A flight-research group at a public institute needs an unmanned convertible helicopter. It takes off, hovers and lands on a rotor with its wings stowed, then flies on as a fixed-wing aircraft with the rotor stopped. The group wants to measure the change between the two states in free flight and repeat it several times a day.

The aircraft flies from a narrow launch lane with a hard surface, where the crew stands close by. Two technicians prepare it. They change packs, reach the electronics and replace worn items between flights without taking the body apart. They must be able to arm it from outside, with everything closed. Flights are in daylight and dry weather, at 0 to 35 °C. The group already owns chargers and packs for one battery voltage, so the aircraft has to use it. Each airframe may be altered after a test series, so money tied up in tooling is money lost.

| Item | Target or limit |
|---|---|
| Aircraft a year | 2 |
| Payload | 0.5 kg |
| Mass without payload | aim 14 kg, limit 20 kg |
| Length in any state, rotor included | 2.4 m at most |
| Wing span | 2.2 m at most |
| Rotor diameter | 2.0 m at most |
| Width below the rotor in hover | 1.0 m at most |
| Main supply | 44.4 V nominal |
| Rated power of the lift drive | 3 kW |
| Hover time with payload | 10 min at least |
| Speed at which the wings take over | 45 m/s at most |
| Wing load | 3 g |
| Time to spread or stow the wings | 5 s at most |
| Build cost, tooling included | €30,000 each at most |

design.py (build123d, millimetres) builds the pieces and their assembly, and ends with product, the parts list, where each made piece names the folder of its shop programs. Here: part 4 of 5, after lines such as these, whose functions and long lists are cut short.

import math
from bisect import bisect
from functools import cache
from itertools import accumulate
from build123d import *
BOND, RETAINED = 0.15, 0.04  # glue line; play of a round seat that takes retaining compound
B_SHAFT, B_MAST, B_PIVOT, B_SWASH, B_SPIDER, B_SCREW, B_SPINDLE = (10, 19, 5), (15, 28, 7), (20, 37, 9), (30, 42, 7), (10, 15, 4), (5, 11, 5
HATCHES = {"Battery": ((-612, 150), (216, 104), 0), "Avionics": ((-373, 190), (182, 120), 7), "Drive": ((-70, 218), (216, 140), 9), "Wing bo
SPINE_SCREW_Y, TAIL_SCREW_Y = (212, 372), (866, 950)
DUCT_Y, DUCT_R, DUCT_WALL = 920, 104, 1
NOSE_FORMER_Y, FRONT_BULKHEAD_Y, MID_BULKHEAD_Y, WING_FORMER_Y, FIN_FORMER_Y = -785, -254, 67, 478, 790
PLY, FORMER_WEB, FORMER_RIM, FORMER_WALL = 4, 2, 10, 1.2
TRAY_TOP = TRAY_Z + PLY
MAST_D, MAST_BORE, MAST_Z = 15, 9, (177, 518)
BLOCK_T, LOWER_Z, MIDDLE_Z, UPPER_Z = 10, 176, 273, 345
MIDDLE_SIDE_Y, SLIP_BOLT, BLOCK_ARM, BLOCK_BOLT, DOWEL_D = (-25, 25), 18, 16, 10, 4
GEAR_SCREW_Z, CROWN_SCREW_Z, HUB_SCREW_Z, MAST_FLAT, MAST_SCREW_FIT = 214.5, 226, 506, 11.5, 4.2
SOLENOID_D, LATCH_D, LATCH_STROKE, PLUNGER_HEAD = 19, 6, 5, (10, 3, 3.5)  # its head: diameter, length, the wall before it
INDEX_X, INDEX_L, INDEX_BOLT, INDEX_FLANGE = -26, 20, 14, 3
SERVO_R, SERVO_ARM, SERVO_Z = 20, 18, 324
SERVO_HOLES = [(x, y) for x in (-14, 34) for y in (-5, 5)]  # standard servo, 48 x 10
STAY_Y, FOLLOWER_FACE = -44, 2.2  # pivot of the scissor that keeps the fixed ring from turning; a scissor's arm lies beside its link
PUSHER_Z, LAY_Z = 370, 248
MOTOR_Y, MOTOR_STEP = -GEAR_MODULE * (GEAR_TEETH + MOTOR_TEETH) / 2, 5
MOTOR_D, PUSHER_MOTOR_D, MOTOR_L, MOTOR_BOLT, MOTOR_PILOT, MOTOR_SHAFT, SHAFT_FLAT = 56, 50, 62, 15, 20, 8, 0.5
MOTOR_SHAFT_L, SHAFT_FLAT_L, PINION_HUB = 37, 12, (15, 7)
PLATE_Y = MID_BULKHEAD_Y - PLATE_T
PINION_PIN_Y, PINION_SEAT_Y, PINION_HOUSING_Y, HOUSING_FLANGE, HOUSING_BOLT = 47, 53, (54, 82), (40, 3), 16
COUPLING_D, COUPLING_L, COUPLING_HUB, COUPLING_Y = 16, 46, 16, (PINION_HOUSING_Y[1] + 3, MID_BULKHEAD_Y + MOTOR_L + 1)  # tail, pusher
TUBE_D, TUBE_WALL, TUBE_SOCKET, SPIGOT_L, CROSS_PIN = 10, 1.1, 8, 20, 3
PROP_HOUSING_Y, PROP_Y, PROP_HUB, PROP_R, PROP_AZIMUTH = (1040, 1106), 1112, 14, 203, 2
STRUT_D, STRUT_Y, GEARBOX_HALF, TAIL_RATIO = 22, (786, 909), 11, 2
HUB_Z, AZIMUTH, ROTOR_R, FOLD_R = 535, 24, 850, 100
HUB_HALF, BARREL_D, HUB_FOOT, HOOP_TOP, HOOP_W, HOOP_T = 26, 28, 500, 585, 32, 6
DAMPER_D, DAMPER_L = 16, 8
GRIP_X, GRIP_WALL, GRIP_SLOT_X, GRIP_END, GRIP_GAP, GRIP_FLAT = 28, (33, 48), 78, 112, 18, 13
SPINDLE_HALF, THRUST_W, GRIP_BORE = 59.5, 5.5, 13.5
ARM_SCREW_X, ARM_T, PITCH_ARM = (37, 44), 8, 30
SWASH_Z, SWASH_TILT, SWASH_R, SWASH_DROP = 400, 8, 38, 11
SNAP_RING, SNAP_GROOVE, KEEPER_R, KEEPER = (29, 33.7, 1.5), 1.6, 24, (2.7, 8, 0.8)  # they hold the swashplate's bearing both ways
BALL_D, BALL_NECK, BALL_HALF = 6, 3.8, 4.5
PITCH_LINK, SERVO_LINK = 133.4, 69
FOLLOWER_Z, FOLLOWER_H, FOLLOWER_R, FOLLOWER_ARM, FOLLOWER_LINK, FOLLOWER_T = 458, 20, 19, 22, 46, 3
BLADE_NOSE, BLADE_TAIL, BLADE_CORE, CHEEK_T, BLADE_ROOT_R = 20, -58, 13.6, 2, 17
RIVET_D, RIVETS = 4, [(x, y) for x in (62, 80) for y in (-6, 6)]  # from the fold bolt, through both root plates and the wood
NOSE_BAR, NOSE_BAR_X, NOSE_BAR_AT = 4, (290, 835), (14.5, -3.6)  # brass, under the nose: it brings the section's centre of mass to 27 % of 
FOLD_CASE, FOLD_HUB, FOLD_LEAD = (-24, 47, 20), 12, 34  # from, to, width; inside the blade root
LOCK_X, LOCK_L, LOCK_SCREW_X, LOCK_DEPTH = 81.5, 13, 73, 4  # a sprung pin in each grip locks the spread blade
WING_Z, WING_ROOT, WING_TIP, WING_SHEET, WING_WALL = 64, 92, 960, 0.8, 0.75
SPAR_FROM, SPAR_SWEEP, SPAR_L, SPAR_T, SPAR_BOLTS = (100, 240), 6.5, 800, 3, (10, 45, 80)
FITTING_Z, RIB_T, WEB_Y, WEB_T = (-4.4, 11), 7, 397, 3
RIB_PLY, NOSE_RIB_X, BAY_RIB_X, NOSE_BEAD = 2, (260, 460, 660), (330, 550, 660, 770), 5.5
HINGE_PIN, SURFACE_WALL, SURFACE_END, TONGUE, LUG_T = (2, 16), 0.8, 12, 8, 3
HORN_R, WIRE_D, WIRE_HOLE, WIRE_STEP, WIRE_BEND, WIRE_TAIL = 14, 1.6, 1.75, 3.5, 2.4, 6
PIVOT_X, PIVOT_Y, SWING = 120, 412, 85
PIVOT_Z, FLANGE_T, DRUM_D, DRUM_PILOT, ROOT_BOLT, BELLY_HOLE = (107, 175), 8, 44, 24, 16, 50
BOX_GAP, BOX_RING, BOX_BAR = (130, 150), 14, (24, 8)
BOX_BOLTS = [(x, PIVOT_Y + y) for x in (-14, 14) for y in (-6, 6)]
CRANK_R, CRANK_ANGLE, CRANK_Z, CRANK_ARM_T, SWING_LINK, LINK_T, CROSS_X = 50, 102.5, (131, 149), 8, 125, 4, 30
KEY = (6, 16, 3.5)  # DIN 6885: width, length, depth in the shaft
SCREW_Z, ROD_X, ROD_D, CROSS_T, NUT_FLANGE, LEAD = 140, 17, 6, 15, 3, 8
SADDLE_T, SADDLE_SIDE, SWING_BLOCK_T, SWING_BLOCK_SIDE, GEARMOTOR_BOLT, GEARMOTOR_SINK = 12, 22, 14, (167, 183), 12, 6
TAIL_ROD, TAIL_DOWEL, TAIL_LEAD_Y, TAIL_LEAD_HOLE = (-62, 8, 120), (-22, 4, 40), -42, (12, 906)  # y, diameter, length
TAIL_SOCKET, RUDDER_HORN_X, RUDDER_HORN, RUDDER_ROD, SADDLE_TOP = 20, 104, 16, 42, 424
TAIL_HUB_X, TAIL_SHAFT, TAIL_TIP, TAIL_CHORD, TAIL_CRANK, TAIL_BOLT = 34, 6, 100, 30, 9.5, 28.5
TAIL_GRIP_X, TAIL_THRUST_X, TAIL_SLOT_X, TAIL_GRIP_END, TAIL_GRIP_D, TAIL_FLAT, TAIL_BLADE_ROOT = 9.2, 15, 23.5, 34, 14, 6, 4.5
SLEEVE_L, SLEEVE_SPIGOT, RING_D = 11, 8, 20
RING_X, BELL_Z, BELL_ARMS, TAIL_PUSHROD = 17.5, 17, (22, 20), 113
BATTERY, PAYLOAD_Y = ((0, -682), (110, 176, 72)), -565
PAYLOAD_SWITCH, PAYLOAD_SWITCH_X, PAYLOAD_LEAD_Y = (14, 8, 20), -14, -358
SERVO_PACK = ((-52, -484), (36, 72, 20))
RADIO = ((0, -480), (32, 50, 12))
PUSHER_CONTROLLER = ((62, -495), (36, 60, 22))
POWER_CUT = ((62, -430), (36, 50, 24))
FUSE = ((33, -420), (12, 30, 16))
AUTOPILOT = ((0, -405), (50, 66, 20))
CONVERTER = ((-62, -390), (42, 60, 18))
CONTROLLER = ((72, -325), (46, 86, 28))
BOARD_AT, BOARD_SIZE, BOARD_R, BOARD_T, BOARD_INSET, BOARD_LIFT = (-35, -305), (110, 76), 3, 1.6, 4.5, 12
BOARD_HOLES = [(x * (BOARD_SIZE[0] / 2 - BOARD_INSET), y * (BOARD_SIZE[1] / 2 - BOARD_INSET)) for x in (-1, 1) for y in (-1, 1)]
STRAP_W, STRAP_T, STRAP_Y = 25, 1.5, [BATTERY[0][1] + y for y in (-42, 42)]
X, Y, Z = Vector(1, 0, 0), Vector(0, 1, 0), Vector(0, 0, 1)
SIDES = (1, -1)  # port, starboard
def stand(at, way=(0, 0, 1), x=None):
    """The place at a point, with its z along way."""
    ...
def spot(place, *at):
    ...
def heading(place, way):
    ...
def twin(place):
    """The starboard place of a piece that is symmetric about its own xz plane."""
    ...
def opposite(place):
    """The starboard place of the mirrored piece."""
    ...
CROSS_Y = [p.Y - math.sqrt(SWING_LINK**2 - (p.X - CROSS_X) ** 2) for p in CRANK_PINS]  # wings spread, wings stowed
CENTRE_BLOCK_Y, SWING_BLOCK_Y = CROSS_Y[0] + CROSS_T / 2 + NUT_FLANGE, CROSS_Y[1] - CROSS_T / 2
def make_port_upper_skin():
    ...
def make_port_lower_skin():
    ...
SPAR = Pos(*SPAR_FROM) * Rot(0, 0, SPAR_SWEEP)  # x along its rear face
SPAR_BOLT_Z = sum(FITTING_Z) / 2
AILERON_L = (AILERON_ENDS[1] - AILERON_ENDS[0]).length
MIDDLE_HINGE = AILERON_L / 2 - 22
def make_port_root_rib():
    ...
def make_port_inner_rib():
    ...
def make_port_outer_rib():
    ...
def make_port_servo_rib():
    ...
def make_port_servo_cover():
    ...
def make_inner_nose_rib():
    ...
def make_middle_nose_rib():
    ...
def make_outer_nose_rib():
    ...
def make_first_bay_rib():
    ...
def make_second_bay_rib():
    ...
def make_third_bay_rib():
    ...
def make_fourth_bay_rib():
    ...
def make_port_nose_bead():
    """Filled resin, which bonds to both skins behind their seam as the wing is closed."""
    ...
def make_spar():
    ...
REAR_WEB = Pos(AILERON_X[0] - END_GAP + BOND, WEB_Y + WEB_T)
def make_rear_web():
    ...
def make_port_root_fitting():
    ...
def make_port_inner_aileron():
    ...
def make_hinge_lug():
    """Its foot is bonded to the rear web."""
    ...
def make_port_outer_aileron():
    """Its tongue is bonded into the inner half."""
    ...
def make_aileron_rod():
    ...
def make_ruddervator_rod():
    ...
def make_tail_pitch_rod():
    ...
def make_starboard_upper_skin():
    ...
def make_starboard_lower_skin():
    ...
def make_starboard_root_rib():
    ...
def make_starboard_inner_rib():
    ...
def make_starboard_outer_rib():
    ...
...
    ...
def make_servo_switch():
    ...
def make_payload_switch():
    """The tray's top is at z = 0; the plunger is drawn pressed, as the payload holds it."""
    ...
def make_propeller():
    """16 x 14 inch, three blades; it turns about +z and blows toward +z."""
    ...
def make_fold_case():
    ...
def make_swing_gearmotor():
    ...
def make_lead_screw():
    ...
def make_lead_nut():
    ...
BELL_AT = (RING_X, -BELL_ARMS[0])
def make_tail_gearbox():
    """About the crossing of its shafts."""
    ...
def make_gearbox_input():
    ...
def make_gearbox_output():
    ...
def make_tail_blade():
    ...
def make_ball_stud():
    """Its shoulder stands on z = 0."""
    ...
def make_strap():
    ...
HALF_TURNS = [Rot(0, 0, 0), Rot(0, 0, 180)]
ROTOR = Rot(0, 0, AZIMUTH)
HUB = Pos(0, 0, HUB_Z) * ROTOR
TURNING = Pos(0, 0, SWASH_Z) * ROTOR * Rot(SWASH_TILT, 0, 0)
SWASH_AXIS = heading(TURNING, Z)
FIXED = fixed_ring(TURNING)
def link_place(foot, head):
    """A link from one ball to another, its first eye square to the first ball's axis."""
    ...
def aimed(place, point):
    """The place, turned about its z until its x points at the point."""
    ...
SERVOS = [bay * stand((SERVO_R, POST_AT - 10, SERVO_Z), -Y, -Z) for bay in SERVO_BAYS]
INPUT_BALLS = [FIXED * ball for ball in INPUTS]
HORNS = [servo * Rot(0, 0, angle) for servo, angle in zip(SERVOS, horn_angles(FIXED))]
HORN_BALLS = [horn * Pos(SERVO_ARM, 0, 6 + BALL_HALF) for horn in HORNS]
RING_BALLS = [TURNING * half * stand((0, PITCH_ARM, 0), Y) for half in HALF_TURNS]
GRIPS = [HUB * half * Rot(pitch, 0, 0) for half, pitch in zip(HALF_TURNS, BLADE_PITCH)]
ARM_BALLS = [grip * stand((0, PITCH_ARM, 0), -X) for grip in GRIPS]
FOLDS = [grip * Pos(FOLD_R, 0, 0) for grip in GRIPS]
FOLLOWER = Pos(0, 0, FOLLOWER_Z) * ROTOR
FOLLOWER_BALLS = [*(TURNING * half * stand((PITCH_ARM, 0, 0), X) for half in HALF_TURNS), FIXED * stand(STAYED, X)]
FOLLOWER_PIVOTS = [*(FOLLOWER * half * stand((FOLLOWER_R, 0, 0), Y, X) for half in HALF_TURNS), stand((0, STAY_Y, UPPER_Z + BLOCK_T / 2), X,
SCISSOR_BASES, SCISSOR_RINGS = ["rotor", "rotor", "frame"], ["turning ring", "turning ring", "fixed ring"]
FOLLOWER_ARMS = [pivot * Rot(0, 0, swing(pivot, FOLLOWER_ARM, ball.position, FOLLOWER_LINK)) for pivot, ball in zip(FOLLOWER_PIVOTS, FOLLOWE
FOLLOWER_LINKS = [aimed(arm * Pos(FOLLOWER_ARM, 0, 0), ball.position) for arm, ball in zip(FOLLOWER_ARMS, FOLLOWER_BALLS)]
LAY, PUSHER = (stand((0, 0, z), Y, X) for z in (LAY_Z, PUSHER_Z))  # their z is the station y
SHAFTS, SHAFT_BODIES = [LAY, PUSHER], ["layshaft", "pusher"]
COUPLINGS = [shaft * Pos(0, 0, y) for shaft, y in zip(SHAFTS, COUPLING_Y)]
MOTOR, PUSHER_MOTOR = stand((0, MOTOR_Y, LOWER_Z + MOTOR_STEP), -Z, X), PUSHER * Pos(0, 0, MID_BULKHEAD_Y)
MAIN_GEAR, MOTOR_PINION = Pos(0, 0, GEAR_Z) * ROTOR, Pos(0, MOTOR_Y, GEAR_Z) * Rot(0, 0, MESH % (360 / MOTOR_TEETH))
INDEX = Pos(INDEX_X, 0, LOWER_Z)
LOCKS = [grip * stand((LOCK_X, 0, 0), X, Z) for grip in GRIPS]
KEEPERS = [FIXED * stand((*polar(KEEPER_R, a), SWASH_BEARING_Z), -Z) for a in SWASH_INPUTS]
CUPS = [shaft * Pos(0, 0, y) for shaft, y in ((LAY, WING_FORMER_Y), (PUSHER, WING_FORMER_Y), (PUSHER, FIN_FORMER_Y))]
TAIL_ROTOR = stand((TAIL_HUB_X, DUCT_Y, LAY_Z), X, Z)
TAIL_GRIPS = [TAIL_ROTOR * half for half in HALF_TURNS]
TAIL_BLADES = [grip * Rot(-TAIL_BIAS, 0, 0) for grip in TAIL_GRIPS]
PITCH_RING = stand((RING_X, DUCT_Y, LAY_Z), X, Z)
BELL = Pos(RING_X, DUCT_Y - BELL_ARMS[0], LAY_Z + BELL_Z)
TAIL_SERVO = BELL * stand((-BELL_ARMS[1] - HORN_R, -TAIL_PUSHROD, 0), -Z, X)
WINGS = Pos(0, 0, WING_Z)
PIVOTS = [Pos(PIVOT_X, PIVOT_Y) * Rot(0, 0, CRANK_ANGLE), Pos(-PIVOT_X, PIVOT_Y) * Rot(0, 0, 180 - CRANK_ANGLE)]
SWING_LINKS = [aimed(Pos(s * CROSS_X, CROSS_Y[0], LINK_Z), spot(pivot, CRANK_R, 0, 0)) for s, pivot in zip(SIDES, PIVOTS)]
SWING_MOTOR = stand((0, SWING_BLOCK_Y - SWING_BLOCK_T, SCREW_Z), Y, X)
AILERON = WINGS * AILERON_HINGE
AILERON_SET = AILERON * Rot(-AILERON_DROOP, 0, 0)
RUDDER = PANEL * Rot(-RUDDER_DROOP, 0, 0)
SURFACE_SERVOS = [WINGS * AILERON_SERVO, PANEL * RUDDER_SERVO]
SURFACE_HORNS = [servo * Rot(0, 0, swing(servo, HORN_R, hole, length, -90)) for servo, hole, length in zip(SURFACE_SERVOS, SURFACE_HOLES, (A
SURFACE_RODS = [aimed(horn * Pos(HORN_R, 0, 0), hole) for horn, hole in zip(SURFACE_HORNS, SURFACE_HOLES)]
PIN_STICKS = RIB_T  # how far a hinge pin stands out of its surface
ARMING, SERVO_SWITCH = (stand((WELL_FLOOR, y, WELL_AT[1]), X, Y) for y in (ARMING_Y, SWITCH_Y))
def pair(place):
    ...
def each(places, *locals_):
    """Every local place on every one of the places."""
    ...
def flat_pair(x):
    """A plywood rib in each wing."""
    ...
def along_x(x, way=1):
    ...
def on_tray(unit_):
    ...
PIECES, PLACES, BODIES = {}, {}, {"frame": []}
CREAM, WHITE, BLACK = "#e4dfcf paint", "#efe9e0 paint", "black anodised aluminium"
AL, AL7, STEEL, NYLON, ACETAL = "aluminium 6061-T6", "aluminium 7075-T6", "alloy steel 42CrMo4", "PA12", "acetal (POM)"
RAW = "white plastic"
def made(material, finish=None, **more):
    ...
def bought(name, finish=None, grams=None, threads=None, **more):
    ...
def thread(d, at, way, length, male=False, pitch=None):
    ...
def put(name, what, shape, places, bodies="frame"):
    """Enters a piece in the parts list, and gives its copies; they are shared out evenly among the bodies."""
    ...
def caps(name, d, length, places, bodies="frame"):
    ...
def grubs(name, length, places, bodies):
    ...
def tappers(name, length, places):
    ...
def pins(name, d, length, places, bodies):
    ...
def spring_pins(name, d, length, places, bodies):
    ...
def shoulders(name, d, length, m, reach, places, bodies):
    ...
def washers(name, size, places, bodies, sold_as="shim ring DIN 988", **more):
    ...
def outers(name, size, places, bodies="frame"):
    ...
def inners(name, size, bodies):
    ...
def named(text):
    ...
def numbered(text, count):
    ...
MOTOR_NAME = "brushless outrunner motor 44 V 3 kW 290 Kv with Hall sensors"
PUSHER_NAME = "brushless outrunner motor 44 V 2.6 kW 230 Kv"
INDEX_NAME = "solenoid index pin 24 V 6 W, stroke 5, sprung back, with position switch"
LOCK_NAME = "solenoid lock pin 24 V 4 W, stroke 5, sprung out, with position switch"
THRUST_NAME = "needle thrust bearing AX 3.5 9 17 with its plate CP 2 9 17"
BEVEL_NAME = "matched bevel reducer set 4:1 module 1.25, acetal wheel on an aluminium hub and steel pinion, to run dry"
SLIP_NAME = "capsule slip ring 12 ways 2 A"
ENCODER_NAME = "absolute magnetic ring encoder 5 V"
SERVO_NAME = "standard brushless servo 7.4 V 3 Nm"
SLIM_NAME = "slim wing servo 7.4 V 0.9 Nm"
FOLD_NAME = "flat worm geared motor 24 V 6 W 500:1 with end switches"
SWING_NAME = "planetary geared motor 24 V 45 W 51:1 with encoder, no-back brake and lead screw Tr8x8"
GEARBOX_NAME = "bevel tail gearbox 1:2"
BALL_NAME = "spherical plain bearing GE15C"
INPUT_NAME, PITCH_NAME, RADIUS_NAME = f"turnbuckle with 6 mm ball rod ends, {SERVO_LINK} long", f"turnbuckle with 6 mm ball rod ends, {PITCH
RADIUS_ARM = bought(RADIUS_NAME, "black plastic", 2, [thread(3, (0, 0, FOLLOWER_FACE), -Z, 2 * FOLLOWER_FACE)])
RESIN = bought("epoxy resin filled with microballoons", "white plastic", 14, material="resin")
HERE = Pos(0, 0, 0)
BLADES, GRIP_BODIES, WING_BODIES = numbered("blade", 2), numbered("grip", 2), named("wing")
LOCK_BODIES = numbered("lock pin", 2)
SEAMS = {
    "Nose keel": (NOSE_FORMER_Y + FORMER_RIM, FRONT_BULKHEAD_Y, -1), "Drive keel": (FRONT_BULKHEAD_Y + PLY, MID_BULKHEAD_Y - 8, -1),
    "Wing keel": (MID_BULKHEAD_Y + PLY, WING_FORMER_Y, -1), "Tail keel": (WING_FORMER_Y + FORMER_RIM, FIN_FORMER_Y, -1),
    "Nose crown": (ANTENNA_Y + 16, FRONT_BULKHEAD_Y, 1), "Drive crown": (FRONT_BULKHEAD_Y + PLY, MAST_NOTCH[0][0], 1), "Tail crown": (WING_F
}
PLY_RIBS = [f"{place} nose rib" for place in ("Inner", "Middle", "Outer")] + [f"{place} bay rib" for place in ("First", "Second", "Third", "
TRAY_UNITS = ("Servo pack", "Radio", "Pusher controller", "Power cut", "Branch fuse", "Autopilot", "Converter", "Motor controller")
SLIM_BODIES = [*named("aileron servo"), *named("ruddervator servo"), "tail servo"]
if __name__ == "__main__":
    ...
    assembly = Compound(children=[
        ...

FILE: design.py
        *caps("Gear screw", 4, 10, each(PLACES["Gear washer"], Pos(0, 0, 0.8)), "rotor"),  # Gear screw
        *put("Crown wheel", bought(BEVEL_NAME, "white plastic", 50, material=ACETAL), make_crown_wheel(), Pos(0, 0, LAY_Z) * ROTOR, "rotor"),  # Crown wheel
        *put("Mast sleeve", made(AL), make_mast_sleeve(), HERE, "rotor"),  # Mast sleeve
        *put("Index solenoid", bought(INDEX_NAME, "steel", 32), make_index_solenoid(), INDEX),  # Index solenoid
        *put("Index pin", bought(INDEX_NAME, "steel", 6), make_plunger(BLOCK_T + LATCH_STROKE), INDEX * Pos(0, 0, -LATCH_STROKE), "index pin"),  # Index pin
        *caps("Index screw", 3, 8, [INDEX * stand((0, s * INDEX_BOLT, -INDEX_FLANGE), -Z) for s in SIDES]),  # Index screw
        *caps("Mast screw", 4, 8, [ROTOR * stand(Z * z + way * s * MAST_FLAT, way * s) for z, way in MAST_THREADS for s in SIDES], "rotor"),  # Mast screw
        *put("Slip ring", bought(SLIP_NAME, "black plastic", 18), make_slip_ring(), Pos(0, 0, LOWER_Z)),  # Slip ring
        *put("Slip ring rotor", bought(SLIP_NAME, "black plastic", 4), make_slip_rotor(), Pos(0, 0, LOWER_Z), "rotor"),  # Slip ring rotor
        *caps("Slip ring screw", 3, 8, [stand((0, s * SLIP_BOLT, LOWER_Z - 2.5), -Z) for s in SIDES]),  # Slip ring screw
        *put("Encoder ring", bought(ENCODER_NAME, "steel", 9), make_ring(MAST_D + RETAINED, 29, 3), Pos(0, 0, UPPER_Z + BLOCK_T + 8), "rotor"),  # Encoder ring
        *put("Encoder head", bought(ENCODER_NAME, "black plastic", 4), make_box(10, 12, 12), Rot(0, 0, 105) * Pos(20, 0, UPPER_Z + BLOCK_T)),  # Encoder head
        # swashplate and its servos
        *put("Swash servo", bought(SERVO_NAME, "black plastic", 68), make_swash_servo(), SERVOS),  # Swash servo
        *put("Swash horn", bought(SERVO_NAME, "aluminium", 4, [thread(2.5, (SERVO_ARM, 0, 6), -Z, 5.5)]), make_swash_horn(), HORNS, numbered("swash servo", 3)),  # Swash horn
        *caps("Servo screw", 2.5, 8, each(SERVOS, *(Pos(x, y, -7.5) for x, y in SERVO_HOLES))),  # Servo screw
        *put("Swash ball", bought(BALL_NAME, "steel", 13), make_swash_ball(), Pos(0, 0, SWASH_Z), "swash ball"),  # Swash ball
        *put("Swash race", bought(BALL_NAME, "steel", 11), make_swash_race(), TURNING, "turning ring"),  # Swash race
        *put("Turning ring", made(AL7, "aluminium"), make_turning_ring(), TURNING, "turning ring"),  # Turning ring
        *put("Fixed ring", made(AL7, "aluminium"), make_fixed_ring(), FIXED, "fixed ring"),  # Fixed ring
        *outers("Swash", B_SWASH, FIXED * Pos(0, 0, SWASH_BEARING_Z), "fixed ring"),  # Swash bearing outer
        *inners("Swash", B_SWASH, "turning ring"),  # Swash bearing inner
        *put("Swash snap ring", bought("snap ring SW 30 for a shaft", "blackened steel", material="spring steel", flexible=True), make_snap_ring(), TURNING * Pos(0, 0, SWASH_BEARING_Z - SNAP_RING[2]), "turning ring"),  # Swash snap ring
        *washers("Keeper washer", KEEPER, KEEPERS, "fixed ring", "wide washer ISO 7093"),  # Keeper washer
        *caps("Keeper screw", 2.5, 6, each(KEEPERS, Pos(0, 0, KEEPER[2])), "fixed ring"),  # Keeper screw
        *put("Servo link", bought(INPUT_NAME, "steel", 4), make_ball_link(SERVO_LINK), [link_place(*ends) for ends in zip(HORN_BALLS, INPUT_BALLS)], numbered("servo link", 3)),  # Servo link
        *put("Servo link ball", bought(INPUT_NAME, "steel", 0.7), make_link_ball(), HORN_BALLS + INPUT_BALLS, numbered("swash servo", 3) + ["fixed ring"] * 3),  # Servo link ball
        *put("Pitch link", bought(PITCH_NAME, "steel", 7), make_ball_link(PITCH_LINK), [link_place(*ends) for ends in zip(RING_BALLS, ARM_BALLS)], numbered("pitch link", 2)),  # Pitch link
        *put("Pitch link ball", bought(PITCH_NAME, "steel", 0.7), make_link_ball(), RING_BALLS + ARM_BALLS, ["turning ring"] * 2 + GRIP_BODIES),  # Pitch link ball
        *put("Follower link", RADIUS_ARM, make_follower_link(Y), FOLLOWER_LINKS[:2], numbered("follower link", 2)),  # Follower link
        *put("Stay link", RADIUS_ARM, make_follower_link(Z), FOLLOWER_LINKS[2], "follower link 3"),  # Stay link
        *put("Follower link ball", bought(RADIUS_NAME, "steel", 0.7), make_link_ball(), FOLLOWER_BALLS, SCISSOR_RINGS),  # Follower link ball
        *caps("Ball screw", 2.5, 14, each(HORN_BALLS + INPUT_BALLS + RING_BALLS + ARM_BALLS + FOLLOWER_BALLS, Pos(0, 0, BALL_HALF)), numbered("swash servo", 3) + ["fixed ring"] * 3 + ["turning ring"] * 2 + GRIP_BODIES + SCISSOR_RINGS),  # Ball screw
        *put("Follower block", made(AL, BLACK), make_follower_block(), FOLLOWER, "rotor"),  # Follower block
        *grubs("Follower screw", 4, [FOLLOWER * half * stand((0, MAST_D / 2 + 4, 0), Y) for half in HALF_TURNS], "rotor"),  # Follower screw
        *put("Follower arm", made(AL, BLACK), make_follower_arm(), each(FOLLOWER_ARMS, Pos(0, 0, FOLLOWER_FACE + 0.1)), numbered("follower arm", 3)),  # Follower arm
        *shoulders("Follower pivot", 4, FOLLOWER_T + 0.2, 3, 4, each(FOLLOWER_PIVOTS + FOLLOWER_LINKS, Pos(0, 0, FOLLOWER_FACE)), SCISSOR_BASES + numbered("follower link", 3)),  # Follower pivot
        # rotor head and blades
        *put("Hub", made(AL7, BLACK), make_hub(), HUB, "rotor"),  # Hub
        *washers("Damper", (B_SHAFT[0], DAMPER_D + 0.5, DAMPER_L), each([HUB * half for half in HALF_TURNS], along_x(HUB_HALF - DAMPER_L)), "rotor", "rubber bush", finish="black rubber", material="rubber NBR"),  # Damper
        *put("Spindle", made(STEEL, "steel"), make_spindle(), HUB * along_x(0), "rotor"),  # Spindle
        *washers("Head shim", (B_SHAFT[0], 13, GRIP_X - HUB_HALF), each(GRIPS, along_x(HUB_HALF)), "rotor"),  # Head shim
        *put("Grip", made(AL7, BLACK), make_grip(), each(GRIPS, along_x(0)), GRIP_BODIES),  # Grip
        *outers("Grip", B_SHAFT, each(GRIPS, along_x(GRIP_X)), GRIP_BODIES),  # Grip bearing outer
        *inners("Grip", B_SHAFT, "rotor"),  # Grip bearing inner
        *put("Thrust race", bought(THRUST_NAME, "steel", 3.5), make_ring(B_SPINDLE[0] + 0.2, B_SPINDLE[1] - 0.1, THRUST_W - 2), each(GRIPS, along_x(GRIP_WALL[1])), GRIP_BODIES),  # Thrust race
        *put("Thrust washer", bought(THRUST_NAME, "steel", 2.4), make_ring(B_SPINDLE[0], B_SPINDLE[1] - 0.3, 2), each(GRIPS, along_x(GRIP_WALL[1] + THRUST_W - 2)), "rotor"),  # Thrust washer
        *washers("Thrust shim", (B_SPINDLE[0], 12, 1), each(GRIPS, along_x(GRIP_WALL[1] + THRUST_W)), "rotor", "shim ring"),  # Thrust shim
        *outers("Spindle", B_SPINDLE, each(GRIPS, along_x(SPINDLE_HALF - B_SPINDLE[2])), GRIP_BODIES),  # Spindle bearing outer
        *inners("Spindle", B_SPINDLE, "rotor"),  # Spindle bearing inner
        *put("Spindle washer", bought("ISO7089 M6"), make_ring(6.4, 12, 1.6), each(GRIPS, along_x(SPINDLE_HALF)), "rotor"),  # Spindle washer
        *caps("Spindle screw", 6, 12, each(GRIPS, along_x(SPINDLE_HALF + 1.6)), "rotor"),  # Spindle screw
        *put("Pitch arm", made(AL7, BLACK), make_pitch_arm(), GRIPS, GRIP_BODIES),  # Pitch arm
        *caps("Arm screw", 3, 12, each(GRIPS, *(stand((x, GRIP_FLAT + 6, 0), Y) for x in ARM_SCREW_X)), GRIP_BODIES),  # Arm screw
        *put("Blade", made("spruce", WHITE), make_blade(), GRIPS, BLADES),  # Blade
        *put("Root plate", made(AL7, WHITE), make_root_plate(), each(FOLDS, Pos(0, 0, BLADE_CORE / 2), Pos(0, 0, -BLADE_CORE / 2 - CHEEK_T)), BLADES),  # Root plate
        *put("Root rivet", bought(f"RIVET {RIVET_D}x{BLADE_CORE + 2 * CHEEK_T:g}", WHITE, material="aluminium"), make_rivet(BLADE_CORE + 2 * CHEEK_T), each(FOLDS, *(Pos(x, y, BLADE_CORE / 2 + CHEEK_T) for x, y in RIVETS)), BLADES),  # Root rivet
        *put("Nose bar", made("brass C360", WHITE), make_nose_bar(), each(GRIPS, stand((sum(NOSE_BAR_X) / 2, *NOSE_BAR_AT), X, Z)), BLADES),  # Nose bar
        *put("Lock solenoid", bought(LOCK_NAME, "steel", 17), make_solenoid(LOCK_L), LOCKS, GRIP_BODIES),  # Lock solenoid
        *put("Lock pin", bought(LOCK_NAME, "steel", 4), make_plunger(FOLD_R - BLADE_ROOT_R + LOCK_DEPTH - LOCK_X), LOCKS, LOCK_BODIES),  # Lock pin
        *grubs("Lock screw", 4, each(GRIPS, Pos(LOCK_SCREW_X, 0, SOLENOID_D / 2 + 4)), GRIP_BODIES),  # Lock screw
        *put("Fold gearmotor", bought(FOLD_NAME, "steel", 46), make_fold_case(), FOLDS, BLADES),  # Fold gearmotor
        *put("Fold hub", bought(FOLD_NAME, "steel", 12), make_ring(6.1, FOLD_HUB, GRIP_GAP), each(FOLDS, Pos(0, 0, -GRIP_GAP / 2)), GRIP_BODIES),  # Fold hub
        *caps("Blade bolt", 6, 35, each(FOLDS, Pos(0, 0, GRIP_FLAT)), GRIP_BODIES),  # Blade bolt
        *put("Blade nut", bought("ISO7040 M6"), make_nut(6, 10, 5.2, 7), each(FOLDS, stand((0, 0, -GRIP_FLAT), -Z)), GRIP_BODIES),  # Blade nut
        # transmission
        *put("Motor stator", bought(MOTOR_NAME, "aluminium", 310, [thread(4, (x, y, 0), Z, 8) for x, y in MOTOR_BOLTS]), make_motor_stator(MOTOR_D), MOTOR),  # Motor stator
        *put("Motor rotor", bought(MOTOR_NAME, "blackened steel", 230), make_motor_rotor(MOTOR_D, -MOTOR_SHAFT_L, MOTOR_L), aimed(MOTOR, spot(MOTOR_PINION, 1, 0, 0)), "motor"),  # Motor rotor
        *caps("Motor screw", 4, 12, [MOTOR * stand((x, y, MOTOR_STEP - BLOCK_T), -Z) for x, y in ROTOR_MOTOR_BOLTS]),  # Motor screw
        *put("Motor pinion", bought("hardened steel pinion module 1, 17 teeth, bore 8", "steel", None, [thread(4, (MOTOR_SHAFT / 2, 0, PINION_SCREW_Z), X, 3.5)], material="steel"), make_motor_pinion(), MOTOR_PINION, "motor"),  # Motor pinion
        *put("Drive plate", made(AL), make_drive_plate(), Pos(0, PLATE_Y, 0)),  # Drive plate
        *pins("Plate dowel", DOWEL_D, 14, [stand((0, PLATE_Y - 7, z), Y) for z in BLOCK_ENDS], "frame"),  # Plate dowel
        *caps("Plate screw", 4, 16, [stand((s * BLOCK_BOLT, MID_BULKHEAD_Y, z), Y) for z in BLOCK_ENDS for s in SIDES]),  # Plate screw
        *put("Pinion housing", made(AL), make_pinion_housing(), LAY),  # Pinion housing
        *caps("Housing screw", 3, 10, [stand((x, MID_BULKHEAD_Y + HOUSING_FLANGE[1], LAY_Z + z), Y) for x, z in HOUSING_BOLTS]),  # Housing screw
        *outers("Drive", B_SHAFT, [LAY * Pos(0, 0, y) for y in (PINION_HOUSING_Y[0], PINION_HOUSING_Y[1] - B_SHAFT[2])]),  # Drive bearing outer
        *inners("Drive", B_SHAFT, "layshaft"),  # Drive bearing inner
        *put("Layshaft", made(STEEL, "steel"), make_layshaft(), LAY, "layshaft"),  # Layshaft
        *washers("Pinion shim", (10.1, 13, PINION_HOUSING_Y[0] - PINION_SEAT_Y), LAY * Pos(0, 0, PINION_SEAT_Y), "layshaft"),  # Pinion shim
        *put("Bevel pinion", bought(BEVEL_NAME, "steel", 30), make_bevel_pinion(), LAY * Rot(0, 180, 0), "layshaft"),  # Bevel pinion
        *spring_pins("Pinion pin", CROSS_PIN, 16, LAY * stand((-8, 0, PINION_PIN_Y), X), "layshaft"),  # Pinion pin
        *put("Pusher stator", bought(PUSHER_NAME, "aluminium", 280, [thread(4, (x, y, 0), Z, 8) for x, y in MOTOR_BOLTS]), make_motor_stator(PUSHER_MOTOR_D), PUSHER_MOTOR * Rot(0, 0, 45)),  # Pusher stator
        *put("Pusher rotor", bought(PUSHER_NAME, "blackened steel", 200), make_motor_rotor(PUSHER_MOTOR_D, -2, MOTOR_L + 1 + COUPLING_HUB), PUSHER_MOTOR, "pusher"),  # Pusher rotor
        *caps("Pusher screw", 4, 14, [stand((x, PLATE_Y, PUSHER_Z + z), -Y) for x, z in PUSHER_BOLTS]),  # Pusher screw
        *put("Tail tube", made(AL), make_tail_tube(), LAY, "layshaft"),  # Tail tube
        *put("Pusher tube", made(AL), make_pusher_tube(), PUSHER, "pusher"),  # Pusher tube
        *put("Coupling", bought("sliding cardan coupling 8 / 10, 6 Nm, 3 mm of float each way", "aluminium", 20, [thread(4, (MOTOR_SHAFT / 2, 0, COUPLING_SCREW_Z), X, 4)], material="aluminium"), make_coupling(), COUPLINGS, SHAFT_BODIES),  # Coupling
        *grubs("Shaft screw", 4, [place * stand((MOTOR_SHAFT / 2 - SHAFT_FLAT + 4, 0, z), X) for place, z in ((MOTOR_PINION, PINION_SCREW_Z), *((place, COUPLING_SCREW_Z) for place in COUPLINGS))], ["motor", *SHAFT_BODIES]),  # Shaft screw
        *spring_pins("Coupling pin", CROSS_PIN, COUPLING_D, each(COUPLINGS, stand((-COUPLING_D / 2, 0, COUPLING_L - SPIGOT_L / 2), X)), SHAFT_BODIES),  # Coupling pin
        *spring_pins("Tube pin", CROSS_PIN, TUBE_D, [shaft * stand((-TUBE_D / 2, 0, y), X) for shaft, y in zip(SHAFTS, (TAIL_PIN_Y, PROP_PIN_Y))], ["layshaft", "pusher"]),  # Tube pin
        *put("Bearing cup", bought("rubber bearing holder 19 x 24 x 8", "black rubber", material="rubber NBR"), revolved(CUP), CUPS),  # Bearing cup
        *outers("Tube", B_SHAFT, [LAY * Pos(0, 0, STRUT_Y[0]), *CUPS]),  # Tube bearing outer
        *inners("Tube", B_SHAFT, ["layshaft", "pusher"]),  # Tube bearing inner
        *put("Propeller housing", made(AL), make_propeller_housing(), PUSHER),  # Propeller housing
        *outers("Propeller", B_SHAFT, [PUSHER * Pos(0, 0, y) for y in (PROP_HOUSING_Y[0], PROP_HOUSING_Y[1] - B_SHAFT[2])]),  # Propeller bearing outer
        *inners("Propeller", B_SHAFT, "pusher"),  # Propeller bearing inner
        *put("Propeller shaft", made(AL7, "aluminium", threads=[thread(8, (0, 0, PROP_THREAD[0]), Z, PROP_THREAD[1] - PROP_THREAD[0], True)]), make_propeller_shaft(), PUSHER, "pusher"),  # Propeller shaft
        *put("Propeller", bought("three-blade pusher propeller 16 x 14", "dark grey plastic", 85), make_propeller(), PUSHER * Pos(0, 0, PROP_Y) * Rot(0, 0, -PROP_AZIMUTH), "pusher"),  # Propeller
        *put("Propeller washer", bought("ISO7089 M8"), make_ring(8.4, 16, 1.6), PUSHER * Pos(0, 0, PROP_Y + PROP_HUB), "pusher"),  # Propeller washer
        *put("Propeller nut", bought("ISO7040 M8"), make_nut(8, 13, 6.8, 9.2), PUSHER * Pos(0, 0, PROP_Y + PROP_HUB + 1.6), "pusher"),  # Propeller nut
        # tail rotor
        *put("Tail strut", made(AL, CREAM), make_tail_strut(), LAY),  # Tail strut
        *put("Tail gearbox", bought(GEARBOX_NAME, "aluminium", 38, [thread(3, (*BELL_AT, BELL_Z - 1.1), -Z, 4.5)]), make_tail_gearbox(), Pos(0, DUCT_Y, LAY_Z)),  # Tail gearbox
        *put("Gearbox input", bought(GEARBOX_NAME, "steel", 16), make_gearbox_input(), LAY, "layshaft"),  # Gearbox input
        *put("Gearbox output", bought(GEARBOX_NAME, "steel", 14), make_gearbox_output(), TAIL_ROTOR, "tail rotor"),  # Gearbox output
        *put("Tail hub", made(AL7, "aluminium"), make_tail_hub(), TAIL_ROTOR, "tail rotor"),  # Tail hub
        *spring_pins("Tail hub pin", 2, 10, TAIL_ROTOR * stand((0, -5, 0.5), Y), "tail rotor"),  # Tail hub pin
        *put("Tail grip", made(AL7, "aluminium"), make_tail_grip(), TAIL_BLADES, numbered("tail blade", 2)),  # Tail grip
        *put("Tail thrust race", bought("grooved thrust ball bearing F4-9M", "steel", 0.7), make_ring(4.2, 9, 2.5), each(TAIL_GRIPS, along_x(TAIL_THRUST_X)), numbered("tail blade", 2)),  # Tail thrust race
        *put("Tail thrust washer", bought("grooved thrust ball bearing F4-9M", "steel", 0.5), make_ring(4, 8.8, 1.5), each(TAIL_GRIPS, along_x(TAIL_THRUST_X + 2.5)), "tail rotor"),  # Tail thrust washer
        *shoulders("Tail grip pivot", 4, 10, 3, 5, each(TAIL_GRIPS, along_x(9)), "tail rotor"),  # Tail grip pivot
        *pins("Crank pin", 2, 10, each(TAIL_GRIPS, stand((TAIL_GRIP_X - 6, TAIL_CRANK, 0), X)), numbered("tail blade", 2)),  # Crank pin
        *put("Tail blade", bought("carbon tail rotor blade 72 mm, root 4.5, hole 3", "dark grey plastic", 3.5), make_tail_blade(), TAIL_BLADES, numbered("tail blade", 2)),  # Tail blade
        *caps("Tail blade bolt", 3, 16, each(TAIL_BLADES, stand((TAIL_BOLT, 0, -TAIL_FLAT), -Z)), numbered("tail blade", 2)),  # Tail blade bolt
        *put("Tail blade nut", bought("ISO10511 M3"), make_nut(3, 5.5, 2.6, 3.9), each(TAIL_BLADES, Pos(TAIL_BOLT, 0, TAIL_FLAT)), numbered("tail blade", 2)),  # Tail blade nut
        *put("Pitch spider", made(NYLON, RAW), make_pitch_spider(), TAIL_ROTOR, "spider"),  # Pitch spider
        *put("Pitch sleeve", made("brass C360", "brass"), make_pitch_sleeve(), TAIL_ROTOR, "spider"),  # Pitch sleeve
        *put("Pitch ring", made(AL7, "aluminium"), make_pitch_ring(), PITCH_RING, "pitch ring"),  # Pitch ring
        *put("Ring stud", bought("ball stud 4 mm M2", "steel", 0.5, [thread(2, (0, 0, 0), -Z, 2.2, True)], material="steel"), make_ball_stud(), PITCH_RING * along_x(RING_D / 2), "pitch ring"),  # Ring stud
        *outers("Spider", B_SPIDER, PITCH_RING * Pos(0, 0, -B_SPIDER[2] / 2), "pitch ring"),  # Spider bearing outer
        *inners("Spider", B_SPIDER, "spider"),  # Spider bearing inner
        *put("Bell crank", made(AL), make_bell_crank(), BELL, "bell crank"),  # Bell crank
        *shoulders("Bell crank pivot", 4, 2.2, 3, 4, BELL * Pos(0, 0, -1.1), "frame"),  # Bell crank pivot
        *put("Tail pitch rod", made("stainless spring steel 301", "steel"), make_tail_pitch_rod(), TAIL_SERVO * Pos(HORN_R, 0, 0) * Rot(0, 0, -90), "tail pitch rod"),  # Tail pitch rod
        # wing box
        *put("Box plate", made(AL7, "aluminium"), make_box_plate(), [Pos(0, PIVOT_Y, BOX_GAP[0]) * Rot(0, 180, 0), Pos(0, PIVOT_Y, BOX_GAP[1])]),  # Box plate
        *put("Centre block", made(AL), make_centre_block(), HERE),  # Centre block
        *put("Wing saddle", made(AL), make_wing_saddle(), Pos(0, PIVOT_Y, SADDLE_Z)),  # Wing saddle
        *caps("Lower box screw", 4, 16, [stand((x, y, BOX_GAP[0] - BOX_BAR[1]), -Z) for x, y in BOX_BOLTS]),  # Lower box screw
        *caps("Upper box screw", 4, 30, [Pos(x, y, SADDLE_Z + SADDLE_T) for x, y in BOX_BOLTS]),  # Upper box screw
        *outers("Pivot", B_PIVOT, each(PIVOTS, Pos(0, 0, SHOULDER_Z), Pos(0, 0, PIVOT_NUT_Z - B_PIVOT[2]))),  # Pivot bearing outer
        *inners("Pivot", B_PIVOT, WING_BODIES),  # Pivot bearing inner
        *put("Wing pivot", made(AL7, "aluminium", threads=[thread(20, (0, 0, PIVOT_NUT_Z - 1), Z, PIVOT_Z[1] - PIVOT_NUT_Z + 1, True, 1)]), make_wing_pivot(), PIVOTS, WING_BODIES),  # Wing pivot

        *put("Pivot spacer", made(AL7, "aluminium"), make_pivot_spacer(), each(PIVOTS, Pos(0, 0, CRANK_Z[0] - SPACER_L), Pos(0, 0, CRANK_Z[1])), WING_BODIES),  # Pivot spacer
        *put("Pivot key", bought("parallel key DIN 6885 A 6 x 6 x 16", "steel", 4), make_key(KEY), each(PIVOTS, Pos(B_PIVOT[0] / 2 - KEY[2], 0, KEY_Z)), WING_BODIES),  # Pivot key
        *put("Wing crank", made(AL7, "aluminium"), make_wing_crank(), each(PIVOTS, Pos(0, 0, CRANK_Z[0])), WING_BODIES),  # Wing crank
        *put("Pivot nut", bought("bearing lock nut KM4 M20x1", "steel", 19, [thread(20, (0, 0, 0), Z, 6, pitch=1)]), make_lock_nut(), each(PIVOTS, Pos(0, 0, PIVOT_NUT_Z)), WING_BODIES),  # Pivot nut
        *put("Lead bush", bought("slit rubber cable bush 10 x 4", "black rubber", 1, material="rubber"), make_lead_bush(), each(PIVOTS, Pos(0, 0, PIVOT_Z[1])), WING_BODIES),  # Lead bush
        *put("Swing link", made(AL7, "aluminium"), make_swing_link(), each(SWING_LINKS, Pos(0, 0, 0.1)), named("swing link")),  # Swing link
        *shoulders("Link pivot", 6, LINK_T + 0.2, 5, 8, SWING_LINKS + each(SWING_LINKS, Pos(SWING_LINK, 0, 0)), ["crosshead"] * 2 + WING_BODIES),  # Link pivot
        *put("Crosshead", made(AL7, "aluminium"), make_crosshead(), Pos(0, CROSS_Y[0], SCREW_Z), "crosshead"),  # Crosshead
        *put("Guide rod", bought("hardened linear shaft 6 x 118", "steel", 26), make_pin(ROD_D, 118), [stand((s * ROD_X, CENTRE_BLOCK_Y + 12, SCREW_Z), -Y) for s in SIDES]),  # Guide rod
        *put("Swing block", made(AL), make_swing_block(), Pos(0, SWING_BLOCK_Y, 0)),  # Swing block
        *put("Swing gearmotor", bought(SWING_NAME, "steel", 230, [thread(3, (0, s * GEARMOTOR_BOLT, 0), -Z, 6) for s in SIDES]), make_swing_gearmotor(), SWING_MOTOR),  # Swing gearmotor
        *put("Lead screw", bought(SWING_NAME, "steel", 40), make_lead_screw(), SWING_MOTOR, "lead screw"),  # Lead screw
        *put("Lead nut", bought(SWING_NAME, "brass", 13), make_lead_nut(), stand((0, CROSS_Y[0], SCREW_Z), Y), "crosshead"),  # Lead nut
        *caps("Gearmotor screw", 3, 12, [stand((0, SWING_BLOCK_Y - GEARMOTOR_SINK, SCREW_Z + s * GEARMOTOR_BOLT), Y) for s in SIDES]),  # Gearmotor screw
        *outers("Screw", B_SCREW, stand((0, CENTRE_BLOCK_Y, SCREW_Z), Y)),  # Screw bearing outer
        *inners("Screw", B_SCREW, "lead screw"),  # Screw bearing inner
        *put("Limit switch", bought("inductive limit switch 24 V, NPN open collector, range 2 mm on aluminium", "black plastic", 5), make_box(8, 20, 6), [Pos(0, CENTRE_BLOCK_Y + 2, BOX_GAP[1]), stand((10, SWING_BLOCK_Y, SCREW_Z + 14), Y, Z)]),  # Limit switch
        # wings
        *put("Wing drum", made(AL7, CREAM), make_wing_drum(), PIVOTS, WING_BODIES),  # Wing drum
        *caps("Root bolt", 5, 50, each(PIVOTS, *(stand((x, y, WING_Z + FITTING_Z[0] + 5.4), -Z) for x, y in FLANGE_BOLTS)), WING_BODIES),  # Root bolt
        *put("Port upper skin", made("ABS", CREAM), make_port_upper_skin(), WINGS, "port wing"),  # Port upper skin
        *put("Port lower skin", made("ABS", CREAM), make_port_lower_skin(), WINGS, "port wing"),  # Port lower skin
        *put("Port root fitting", made(AL7, "aluminium"), make_port_root_fitting(), WINGS, "port wing"),  # Port root fitting
        *put("Port root rib", made(NYLON, CREAM), make_port_root_rib(), WINGS, "port wing"),  # Port root rib
        *put("Port inner rib", made(NYLON, CREAM), make_port_inner_rib(), WINGS, "port wing"),  # Port inner rib
        *put("Port servo rib", made(NYLON, RAW), make_port_servo_rib(), WINGS, "port wing"),  # Port servo rib
        *put("Port outer rib", made(NYLON, CREAM), make_port_outer_rib(), WINGS, "port wing"),  # Port outer rib
        *put("Port servo cover", made(NYLON, CREAM), make_port_servo_cover(), WINGS, "port wing"),  # Port servo cover
        *put("Starboard upper skin", made("ABS", CREAM), make_starboard_upper_skin(), WINGS, "starboard wing"),  # Starboard upper skin
        *put("Starboard lower skin", made("ABS", CREAM), make_starboard_lower_skin(), WINGS, "starboard wing"),  # Starboard lower skin
        *put("Starboard root fitting", made(AL7, "aluminium"), make_starboard_root_fitting(), WINGS, "starboard wing"),  # Starboard root fitting
        *put("Starboard root rib", made(NYLON, CREAM), make_starboard_root_rib(), WINGS, "starboard wing"),  # Starboard root rib
        *put("Starboard inner rib", made(NYLON, CREAM), make_starboard_inner_rib(), WINGS, "starboard wing"),  # Starboard inner rib
        *put("Starboard servo rib", made(NYLON, RAW), make_starboard_servo_rib(), WINGS, "starboard wing"),  # Starboard servo rib
        *put("Starboard outer rib", made(NYLON, CREAM), make_starboard_outer_rib(), WINGS, "starboard wing"),  # Starboard outer rib
        *put("Starboard servo cover", made(NYLON, CREAM), make_starboard_servo_cover(), WINGS, "starboard wing"),  # Starboard servo cover
        *put("Spar", made(AL7, "aluminium"), make_spar(), [WINGS * SPAR, twin(WINGS * SPAR * Pos(0, -SPAR_T, 0))], WING_BODIES),  # Spar
        *caps("Spar screw", 5, 12, [place for side in zip(*(pair(WINGS * SPAR * stand((s, -SPAR_T, SPAR_BOLT_Z), -Y)) for s in SPAR_BOLTS)) for place in side], WING_BODIES),  # Spar screw
        *put("Rear web", made("plywood"), make_rear_web(), [WINGS * REAR_WEB, twin(WINGS * REAR_WEB * Pos(0, -WEB_T, 0))], WING_BODIES),  # Rear web
        *put("Inner nose rib", made("plywood"), make_inner_nose_rib(), flat_pair(NOSE_RIB_X[0]), WING_BODIES),  # Inner nose rib
        *put("Middle nose rib", made("plywood"), make_middle_nose_rib(), flat_pair(NOSE_RIB_X[1]), WING_BODIES),  # Middle nose rib
        *put("Outer nose rib", made("plywood"), make_outer_nose_rib(), flat_pair(NOSE_RIB_X[2]), WING_BODIES),  # Outer nose rib
        *put("First bay rib", made("plywood"), make_first_bay_rib(), flat_pair(BAY_RIB_X[0]), WING_BODIES),  # First bay rib
        *put("Second bay rib", made("plywood"), make_second_bay_rib(), flat_pair(BAY_RIB_X[1]), WING_BODIES),  # Second bay rib
        *put("Third bay rib", made("plywood"), make_third_bay_rib(), flat_pair(BAY_RIB_X[2]), WING_BODIES),  # Third bay rib
        *put("Fourth bay rib", made("plywood"), make_fourth_bay_rib(), flat_pair(BAY_RIB_X[3]), WING_BODIES),  # Fourth bay rib
        *put("Port nose bead", RESIN, make_port_nose_bead(), WINGS, "port wing"),  # Port nose bead
        *put("Starboard nose bead", RESIN, make_starboard_nose_bead(), WINGS, "starboard wing"),  # Starboard nose bead
        *put("Port inner aileron", made(NYLON, CREAM), make_port_inner_aileron(), AILERON_SET, "port aileron"),  # Port inner aileron
        *put("Port outer aileron", made(NYLON, CREAM), make_port_outer_aileron(), AILERON_SET, "port aileron"),  # Port outer aileron
        *put("Starboard inner aileron", made(NYLON, CREAM), make_starboard_inner_aileron(), opposite(AILERON_SET), "starboard aileron"),  # Starboard inner aileron
        *put("Starboard outer aileron", made(NYLON, CREAM), make_starboard_outer_aileron(), opposite(AILERON_SET), "starboard aileron"),  # Starboard outer aileron
        *put("Aileron rod", made("stainless spring steel 301", "steel"), make_aileron_rod(), pair(SURFACE_RODS[0]), named("aileron rod")),  # Aileron rod
        *pins("Aileron pin", *HINGE_PIN, [place for side in zip(*map(pair, each([AILERON], along_x(HINGE_PIN[1] - PIN_STICKS, -1), along_x(AILERON_L - HINGE_PIN[1] + PIN_STICKS)))) for place in side], named("aileron")),  # Aileron pin
        *put("Hinge lug", made(NYLON, RAW), make_hinge_lug(), [AILERON * Pos(MIDDLE_HINGE, 0, 0), opposite(AILERON * Pos(MIDDLE_HINGE, 0, 0))], WING_BODIES),  # Hinge lug
        *pins("Middle pin", *HINGE_PIN, pair(AILERON * along_x(MIDDLE_HINGE - HINGE_PIN[1] / 2)), named("aileron")),  # Middle pin
        *put("Slim servo", bought(SLIM_NAME, "black plastic", 26), make_slim_servo(), [*pair(SURFACE_SERVOS[0]), *pair(SURFACE_SERVOS[1]), TAIL_SERVO], WING_BODIES + ["frame"] * 3),  # Slim servo
        *put("Slim horn", bought(SLIM_NAME, "white plastic", 2), make_slim_horn(), [*pair(SURFACE_HORNS[0]), *pair(SURFACE_HORNS[1]), TAIL_SERVO], SLIM_BODIES),  # Slim horn
        # V-tail
        *put("Tail saddle", made(NYLON, CREAM), make_tail_saddle(), HERE),  # Tail saddle
        *tappers("Saddle screw", 25, [Pos(0, y, SADDLE_TOP) for y in TAIL_SCREW_Y]),  # Saddle screw
        *put("Port tail panel", made(NYLON, CREAM), make_port_tail_panel(), PANEL * PANEL_LIE.inverse()),  # Port tail panel
        *put("Starboard tail panel", made(NYLON, CREAM), make_starboard_tail_panel(), opposite(PANEL * PANEL_LIE.inverse())),  # Starboard tail panel
        *put("Tail rod", made(AL7, "aluminium"), make_tail_rod(), pair(PANEL * stand((TAIL_SOCKET + 0.2, TAIL_ROD[0], 0), X))),  # Tail rod
        *pins("Tail dowel", *TAIL_DOWEL[1:], pair(PANEL * stand((TAIL_SOCKET + 0.2, TAIL_DOWEL[0], 0), X)), "frame"),  # Tail dowel
        *put("Port ruddervator", made(NYLON, CREAM), make_port_ruddervator(), RUDDER, "port ruddervator"),  # Port ruddervator
        *put("Starboard ruddervator", made(NYLON, CREAM), make_starboard_ruddervator(), opposite(RUDDER), "starboard ruddervator"),  # Starboard ruddervator
        *put("Ruddervator rod", made("stainless spring steel 301", "steel"), make_ruddervator_rod(), pair(SURFACE_RODS[1]), named("ruddervator rod")),  # Ruddervator rod
        *pins("Ruddervator pin", *HINGE_PIN, [place for side in zip(*map(pair, each([PANEL], along_x(RUDDER_X[0] + HINGE_PIN[1] - PIN_STICKS, -1), along_x(RUDDER_X[1] - HINGE_PIN[1] + PIN_STICKS)))) for place in side], named("ruddervator")),  # Ruddervator pin
        # supply and avionics
        *put("Battery", bought("lithium polymer pack 12S 44.4 V 11 Ah with protection board and thermistor", "blue plastic", 2850), make_box(*BATTERY[1]), on_tray(BATTERY)),  # Battery
        *put("Battery strap", bought("hook-and-loop strap 25 mm", "black fabric", 10, material="fabric"), make_strap(), [Pos(0, y, TRAY_TOP) for y in STRAP_Y]),  # Battery strap
        *put("Servo pack", bought("lithium polymer pack 2S 7.4 V 2.2 Ah with protection board and thermistor", "blue plastic", 115), make_box(*SERVO_PACK[1]), on_tray(SERVO_PACK)),  # Servo pack
        *put("Radio", bought("command receiver and telemetry radio 2.4 GHz 7.4 V", "black plastic", 25), make_box(*RADIO[1]), on_tray(RADIO)),  # Radio
        *put("Arming plug", bought("anti-spark arming plug and panel socket 150 A with fuse 125 A", "yellow plastic", 40), make_arming_plug(), ARMING),  # Arming plug
        *put("Servo switch", bought("panel switch with pull pin 7.4 V 20 A", "black plastic", 8), make_servo_switch(), SERVO_SWITCH),  # Servo switch
        *put("Payload switch", bought("sprung push switch 24 V with domed plunger, 3 N to close", "black plastic", 5), make_payload_switch(), Pos(PAYLOAD_SWITCH_X, PAYLOAD_Y, TRAY_TOP)),  # Payload switch
        *put("Branch fuse", bought("blade fuse 58 V 7.5 A in its holder", "black plastic", 6), make_box(*FUSE[1]), on_tray(FUSE)),  # Branch fuse
        *put("Power cut", bought("remote power cut switch 60 V 150 A", "red plastic", 60), make_box(*POWER_CUT[1]), on_tray(POWER_CUT)),  # Power cut
        *put("Autopilot", bought("autopilot 7.4 V with inertial sensors, barometer, compass, satellite receiver and airspeed sensor on a damping pad", "orange plastic", 80), make_box(*AUTOPILOT[1]), on_tray(AUTOPILOT)),  # Autopilot
        *put("Converter", bought("DC converter 44 V to 24 V 6 A", "aluminium", 65), make_box(*CONVERTER[1]), on_tray(CONVERTER)),  # Converter
        *put("Motor controller", bought("brushless motor controller 60 V 130 A with governor, regenerative brake and heat sink", "aluminium", 170), make_box(*CONTROLLER[1]), on_tray(CONTROLLER)),  # Motor controller
        *put("Pusher controller", bought("brushless motor controller 60 V 100 A with heat sink", "aluminium", 95), make_box(*PUSHER_CONTROLLER[1]), on_tray(PUSHER_CONTROLLER)),  # Pusher controller
        *put("Board spacer", bought("hexagon spacer M3 x 12", "brass", 2, [thread(3, (0, 0, 0), Z, BOARD_LIFT)]), make_spacer(), [Pos(BOARD_AT[0] + x, BOARD_AT[1] + y, TRAY_TOP) for x, y in BOARD_HOLES]),  # Board spacer
        *put("Conversion board", made("FR4", "green plastic"), make_conversion_board(), Pos(*BOARD_AT, TRAY_TOP + BOARD_LIFT)),  # Conversion board
        *caps("Spacer screw", 3, 8, each(PLACES["Board spacer"], stand((0, 0, -PLY), -Z))),  # Spacer screw
        *caps("Board screw", 3, 6, each(PLACES["Board spacer"], Pos(0, 0, BOARD_LIFT + BOARD_T))),  # Board screw
    ])

    # ------------------------------------------------------------ joins, joints and the order of assembly
    def of(name, *numbers):
        return [f"{name}-{k}" for k in numbers or range(1, len(PLACES[name]) + 1)]

    def joined(kind, first, second):
        """Each copy of first with its share of second."""
        first, second = (of(v) if isinstance(v, str) else v for v in (first, second))
        count = max(len(first), len(second))
        return [[first[k * len(first) // count], second[k * len(second) // count], kind] for k in range(count)]

    def fitted(name, housings, shafts):
        return joined("press", f"{name} bearing outer", housings) + joined("press", f"{name} bearing inner", shafts)

    def step(copies, way=Z, travel=60, **more):
        return {"put": of(copies) if isinstance(copies, str) and copies[0] != "@" else [copies] if isinstance(copies, str) else copies, "from": list(way), "travel": travel, **more}

    def axial(name, *numbers, way=1, travel=40):
        """Each copy comes along its own axis."""
        return [step([f"{name}-{k}"], heading(PLACES[name][k - 1], Z) * way, travel) for k in numbers or range(1, len(PLACES[name]) + 1)]

    def bearing(name, k, way, travel=20):
        return step(of(f"{name} bearing outer", k) + of(f"{name} bearing inner", k), way, travel)

    def group(name, way, travel, *steps_):
        return [{"group": name, "steps": list(steps_)}, step(f"@{name}", way, travel)]

    def hinge(name, on, moves, at, axis, span=None, kind="hinge", **more):
        return {"name": name, "type": kind, "on": on, "moves": moves, "at": list(at), "axis": list(axis), **({"range": span} if span else {}), **more}

    def pivot(name, on, moves, place, span=None, kind="hinge", **more):
        return hinge(name, on, moves, place.position, heading(place, Z), span, kind, **more)

    def loop(a, b, at, axis, **more):
        return {"between": [a, b], "at": list(at), "axis": list(axis), **more}

    def drive(joint, fixed, moving, rated, peak, speed, **more):
        return {"joint": joint, "by": [fixed, moving], "rated": rated, "peak": peak, "speed": speed, **more}

    shells = ["Port shell-1", "Starboard shell-1"]
    joins = [
        [*shells, "glue"],
        *([f"{name}-1", shell, "glue"] for name in ("Nose former", "Front bulkhead", "Mid bulkhead", "Wing former", "Fin former", "Spine batten", "Antenna pad", "Fin post", "Duct", "Fairing", "Tail saddle") for shell in shells),
        ["Antenna-1", "Antenna pad-1", "glue"],
        ["Pitot tube-1", "Nose former-1", "glue"],
        *([f"{bay} hatch frame-1", shells[0], "glue"] for bay in HATCHES),
        *joined("press", "Hatch insert", [f"{bay} hatch frame-1" for bay in HATCHES]),
        ["Arming well-1", shells[0], "glue"],
        *joined("glue", ["Arming plug-1", "Servo switch-1"], "Arming well"),
        *([f"{seam} tape-1", shell, "glue"] for seam in SEAMS for shell in shells),
        *joined("glue", "Tray", ["Nose former-1", "Front bulkhead-1"]),
        *joined("glue", "Tray rail", "Tray"),
        ["Payload switch-1", "Tray-1", "glue"],
        ["Loom plate-1", "Front bulkhead-1", "glue"],
        *(join for name in ("Front bulkhead", "Mid bulkhead", "Wing former") for join in joined("glue", "Side frame", name)),
        *joined("glue", "Skid socket", "Front bulkhead"),
        *joined("glue", "Skid socket", "Skid"),
        *joined("press", "Tee nut", "Front bulkhead"),
        *fitted("Mast", ["Lower block-1", "Middle block-1", "Upper block-1"], "Mast"),
        *joined("glue", ["Slip ring rotor-1", "Encoder ring-1"], "Mast"),
        *joined("glue", "Encoder head", "Upper block"),
        *joined("glue", "Swash race", "Turning ring"),
        *fitted("Swash", "Fixed ring", "Turning ring"),
        *joined("press", "Damper", "Hub"),
        *joined("press", "Damper", "Spindle"),
        *fitted("Grip", "Grip", "Spindle"),
        *joined("press", "Spindle bearing inner", "Spindle"),
        *joined("glue", "Spindle bearing outer", "Grip"),
        *joined("glue", "Root plate", "Blade"),
        *joined("glue", "Fold gearmotor", "Root plate"),
        *joined("glue", "Nose bar", "Blade"),
        *joined("press", "Plate dowel", ["Lower block-1", "Middle block-1"]),
        *fitted("Drive", "Pinion housing", "Layshaft"),
        *joined("press", "Pinion pin", ["Layshaft-1", "Bevel pinion-1"]),
        *joined("press", "Coupling pin", "Coupling"),
        *joined("press", "Coupling pin", ["Tail tube-1", "Pusher tube-1"]),
        *joined("press", "Tube pin", ["Gearbox input-1", "Propeller shaft-1"]),
        *joined("press", "Tube pin", ["Tail tube-1", "Pusher tube-1"]),
        *joined("glue", "Bearing cup", ["Wing former-1", "Wing former-1", "Fin former-1"]),
        *joined("press", "Tube bearing outer", ["Tail strut-1", *of("Bearing cup")]),
        *joined("glue", "Tube bearing inner", ["Tail tube-1", "Pusher tube-1"]),
        *joined("glue", "Propeller housing", "Fin post"),
        *fitted("Propeller", "Propeller housing", "Propeller shaft"),
        *joined("glue", "Tail strut", ["Fin former-1", "Duct-1", "Tail gearbox-1"]),
        *joined("press", "Tail hub pin", ["Tail hub-1", "Gearbox output-1"]),
        *joined("glue", "Crank pin", "Tail grip"),
        *joined("glue", "Spider bearing outer", "Pitch ring"),
        *joined("glue", "Spider bearing inner", "Pitch sleeve"),
        ["Pitch spider-1", "Pitch sleeve-1", "glue"],
        *fitted("Pivot", of("Box plate") * 2, "Wing pivot"),
        *joined("press", "Pivot key", "Wing pivot"),
        *joined("press", "Lead bush", "Wing pivot"),
        *joined("press", "Guide rod", "Centre block"),
        *joined("press", "Lead nut", "Crosshead"),
        *fitted("Screw", "Centre block", "Lead screw"),
        *joined("glue", "Limit switch", ["Centre block-1", "Swing block-1"]),
        *joined("glue", "Slim servo", ["Port servo rib-1", "Starboard servo rib-1", "Port tail panel-1", "Starboard tail panel-1", "Fin former-1"]),
        *joined("glue", "Tail rod", "Tail saddle"),
        *joined("glue", "Tail dowel", "Tail saddle"),
        *joined("tie", "Battery strap", "Battery"),
        *joined("glue", "Battery strap", "Tray"),  # under the tray, so that the straps stay when the pack is out
        # these units sit on hook-and-loop pads and pull off by hand
        *([f"{name}-1", "Tray-1", "glue"] for name in TRAY_UNITS),
    ]
    for k, side in enumerate(("Port", "Starboard"), 1):
        skins = [f"{side} upper skin-1", f"{side} lower skin-1"]
        joins += [[*skins, "glue"], [f"{side} servo cover-1", skins[0], "glue"]]  # the cover sits on double-sided tape and peels off
        joins += [[inner, skin, "glue"] for inner in (f"{side} nose bead-1", *(f"{name}-{k}" for name in ("Spar", "Rear web", *PLY_RIBS)), *(f"{side} {rib} rib-1" for rib in ("root", "inner", "servo", "outer"))) for skin in skins]
        joins += joined("glue", of("Aileron pin", 2 * k - 1, 2 * k), halves := [f"{side} inner aileron-1", f"{side} outer aileron-1"]) + [[*halves, "glue"]]
        joins += [[f"Middle pin-{k}", halves[0], "glue"], [f"Hinge lug-{k}", f"Rear web-{k}", "glue"]]
        joins += joined("glue", of("Ruddervator pin", 2 * k - 1, 2 * k), f"{side} ruddervator")
        joins += joined("glue", [f"Tail rod-{k}", f"Tail dowel-{k}"], f"{side} tail panel")

    def scissor(k):
        link = step([[*of("Follower link"), *of("Stay link")][k - 1], f"Follower link ball-{k}"], heading(FOLLOWER_BALLS[k - 1], Z), 20)
        return [link, *axial("Ball screw", k + 10), *axial("Follower arm", k), *axial("Follower pivot", k, k + 3)]

    def skid(k, front, rear):
        """Its bolts come to the front leg and the rear leg by these ways."""
        ways = (("Bulkhead washer", k, 10, front), ("Socket bolt", k, 28, front), ("Leg bolt", k, -24, rear), ("Skid nut", k + 2, 10, rear))
        return [step(of("Skid", k), -Z), *({"put": of(name, n), "path": [[0, out, 0], *way]} for name, n, out, way in ways)]

    # every screw in metal goes in with medium threadlocker
    # the mast tower
    tower = [step("Lower block"), bearing("Mast", 1, Z), step(["Plate dowel-1"], Y), step(["Index solenoid-1", "Index pin-1"], -Z), *axial("Index screw")]
    tower += [step(["Motor stator-1", "Motor rotor-1"], -Z), *axial("Motor screw"), step("Mast", Z, 40)]
    tower += [*group("main gear", Z, 340, step("Gear hub"), step("Main gear"), step("Gear washer"), *axial("Gear screw")), *axial("Mast screw", 1, 2), step("Motor pinion"), *axial("Shaft screw", 1)]
    tower += [step("Crown wheel", Z, 340), *axial("Mast screw", 3, 4), step("Mast sleeve", Z, 300)]
    deck = [step("Middle block"), bearing("Mast", 2, -Z), step(["Plate dowel-2"], Y)]
    for k in (1, 2, 3):
        deck += group(f"servo {k}", Z, 80, step(of("Servo post", k)), step(of("Swash servo", k) + of("Swash horn", k), heading(SERVOS[k - 1], Z)), *axial("Servo screw", *range(4 * k - 3, 4 * k + 1)))
        deck += axial("Post screw", 2 * k - 1, 2 * k)
    deck += [step("Upper block"), *axial("Post screw", *range(7, 13)), bearing("Mast", 3, Z)]
    tower += [*group("deck", Z, 260, *deck), step("Collar", Z, 180), *axial("Collar screw"), step("Encoder ring", Z, 180), step("Encoder head")]
    # the slip ring follows the pressing: until then an anvil reaches the lower bearing's inner ring and the mast's foot through the block
    tower += [step(["Slip ring-1", "Slip ring rotor-1"], -Z), *axial("Slip ring screw")]
    swashplate = [step("Fixed ring"), bearing("Swash", 1, -SWASH_AXIS), *axial("Keeper washer"), *axial("Keeper screw"), step("Turning ring", SWASH_AXIS), step("Swash snap ring", -SWASH_AXIS, 10)]
    tower += group("swashplate", Z, 150, *swashplate, step(["Swash race-1", "Swash ball-1"], SWASH_AXIS))
    tower += scissor(3)
    for k, bay in enumerate(SERVO_BAYS, 1):
        tower += [step(of("Servo link", k) + of("Servo link ball", k, k + 3), heading(bay, (0.9, -0.4, 0)), 20), *axial("Ball screw", k, k + 3, travel=15)]

    # the drive plate, with the pusher's motor and the tail's pinion; each comes out again through the hatches
    # the rear bearing is pressed onto the layshaft by its inner ring, then into the housing by its outer ring; the front one by both rings at once
    pinion = [step("Pinion housing"), *group("layshaft", Y, 80, step("Layshaft"), bearing("Drive", 2, -Y, 60)), bearing("Drive", 1, -Y, 40)]
    pinion += [step("Pinion shim", -Y), step("Bevel pinion", -Y), *axial("Pinion pin")]
    gearing = [*group("drive plate", Y, 40, step("Drive plate"), step(["Pusher stator-1", "Pusher rotor-1"], Y), *axial("Pusher screw")), *axial("Plate screw"), *group("pinion", Y, 80, *pinion), *axial("Housing screw")]

    # the wing box
    box = [step(["Box plate-1"]), bearing("Pivot", 1, -Z), bearing("Pivot", 3, -Z), step("Centre block"), *axial("Lower box screw"), step("Wing pivot", -Z, 80), step(of("Pivot spacer", 1, 3))]
    box += [*(step(of("Pivot key", k), heading(place, X), 10) for k, place in enumerate(PIVOTS, 1)), step("Wing crank"), step(of("Pivot spacer", 2, 4)), bearing("Screw", 1, -Y), step("Guide rod", -Y)]
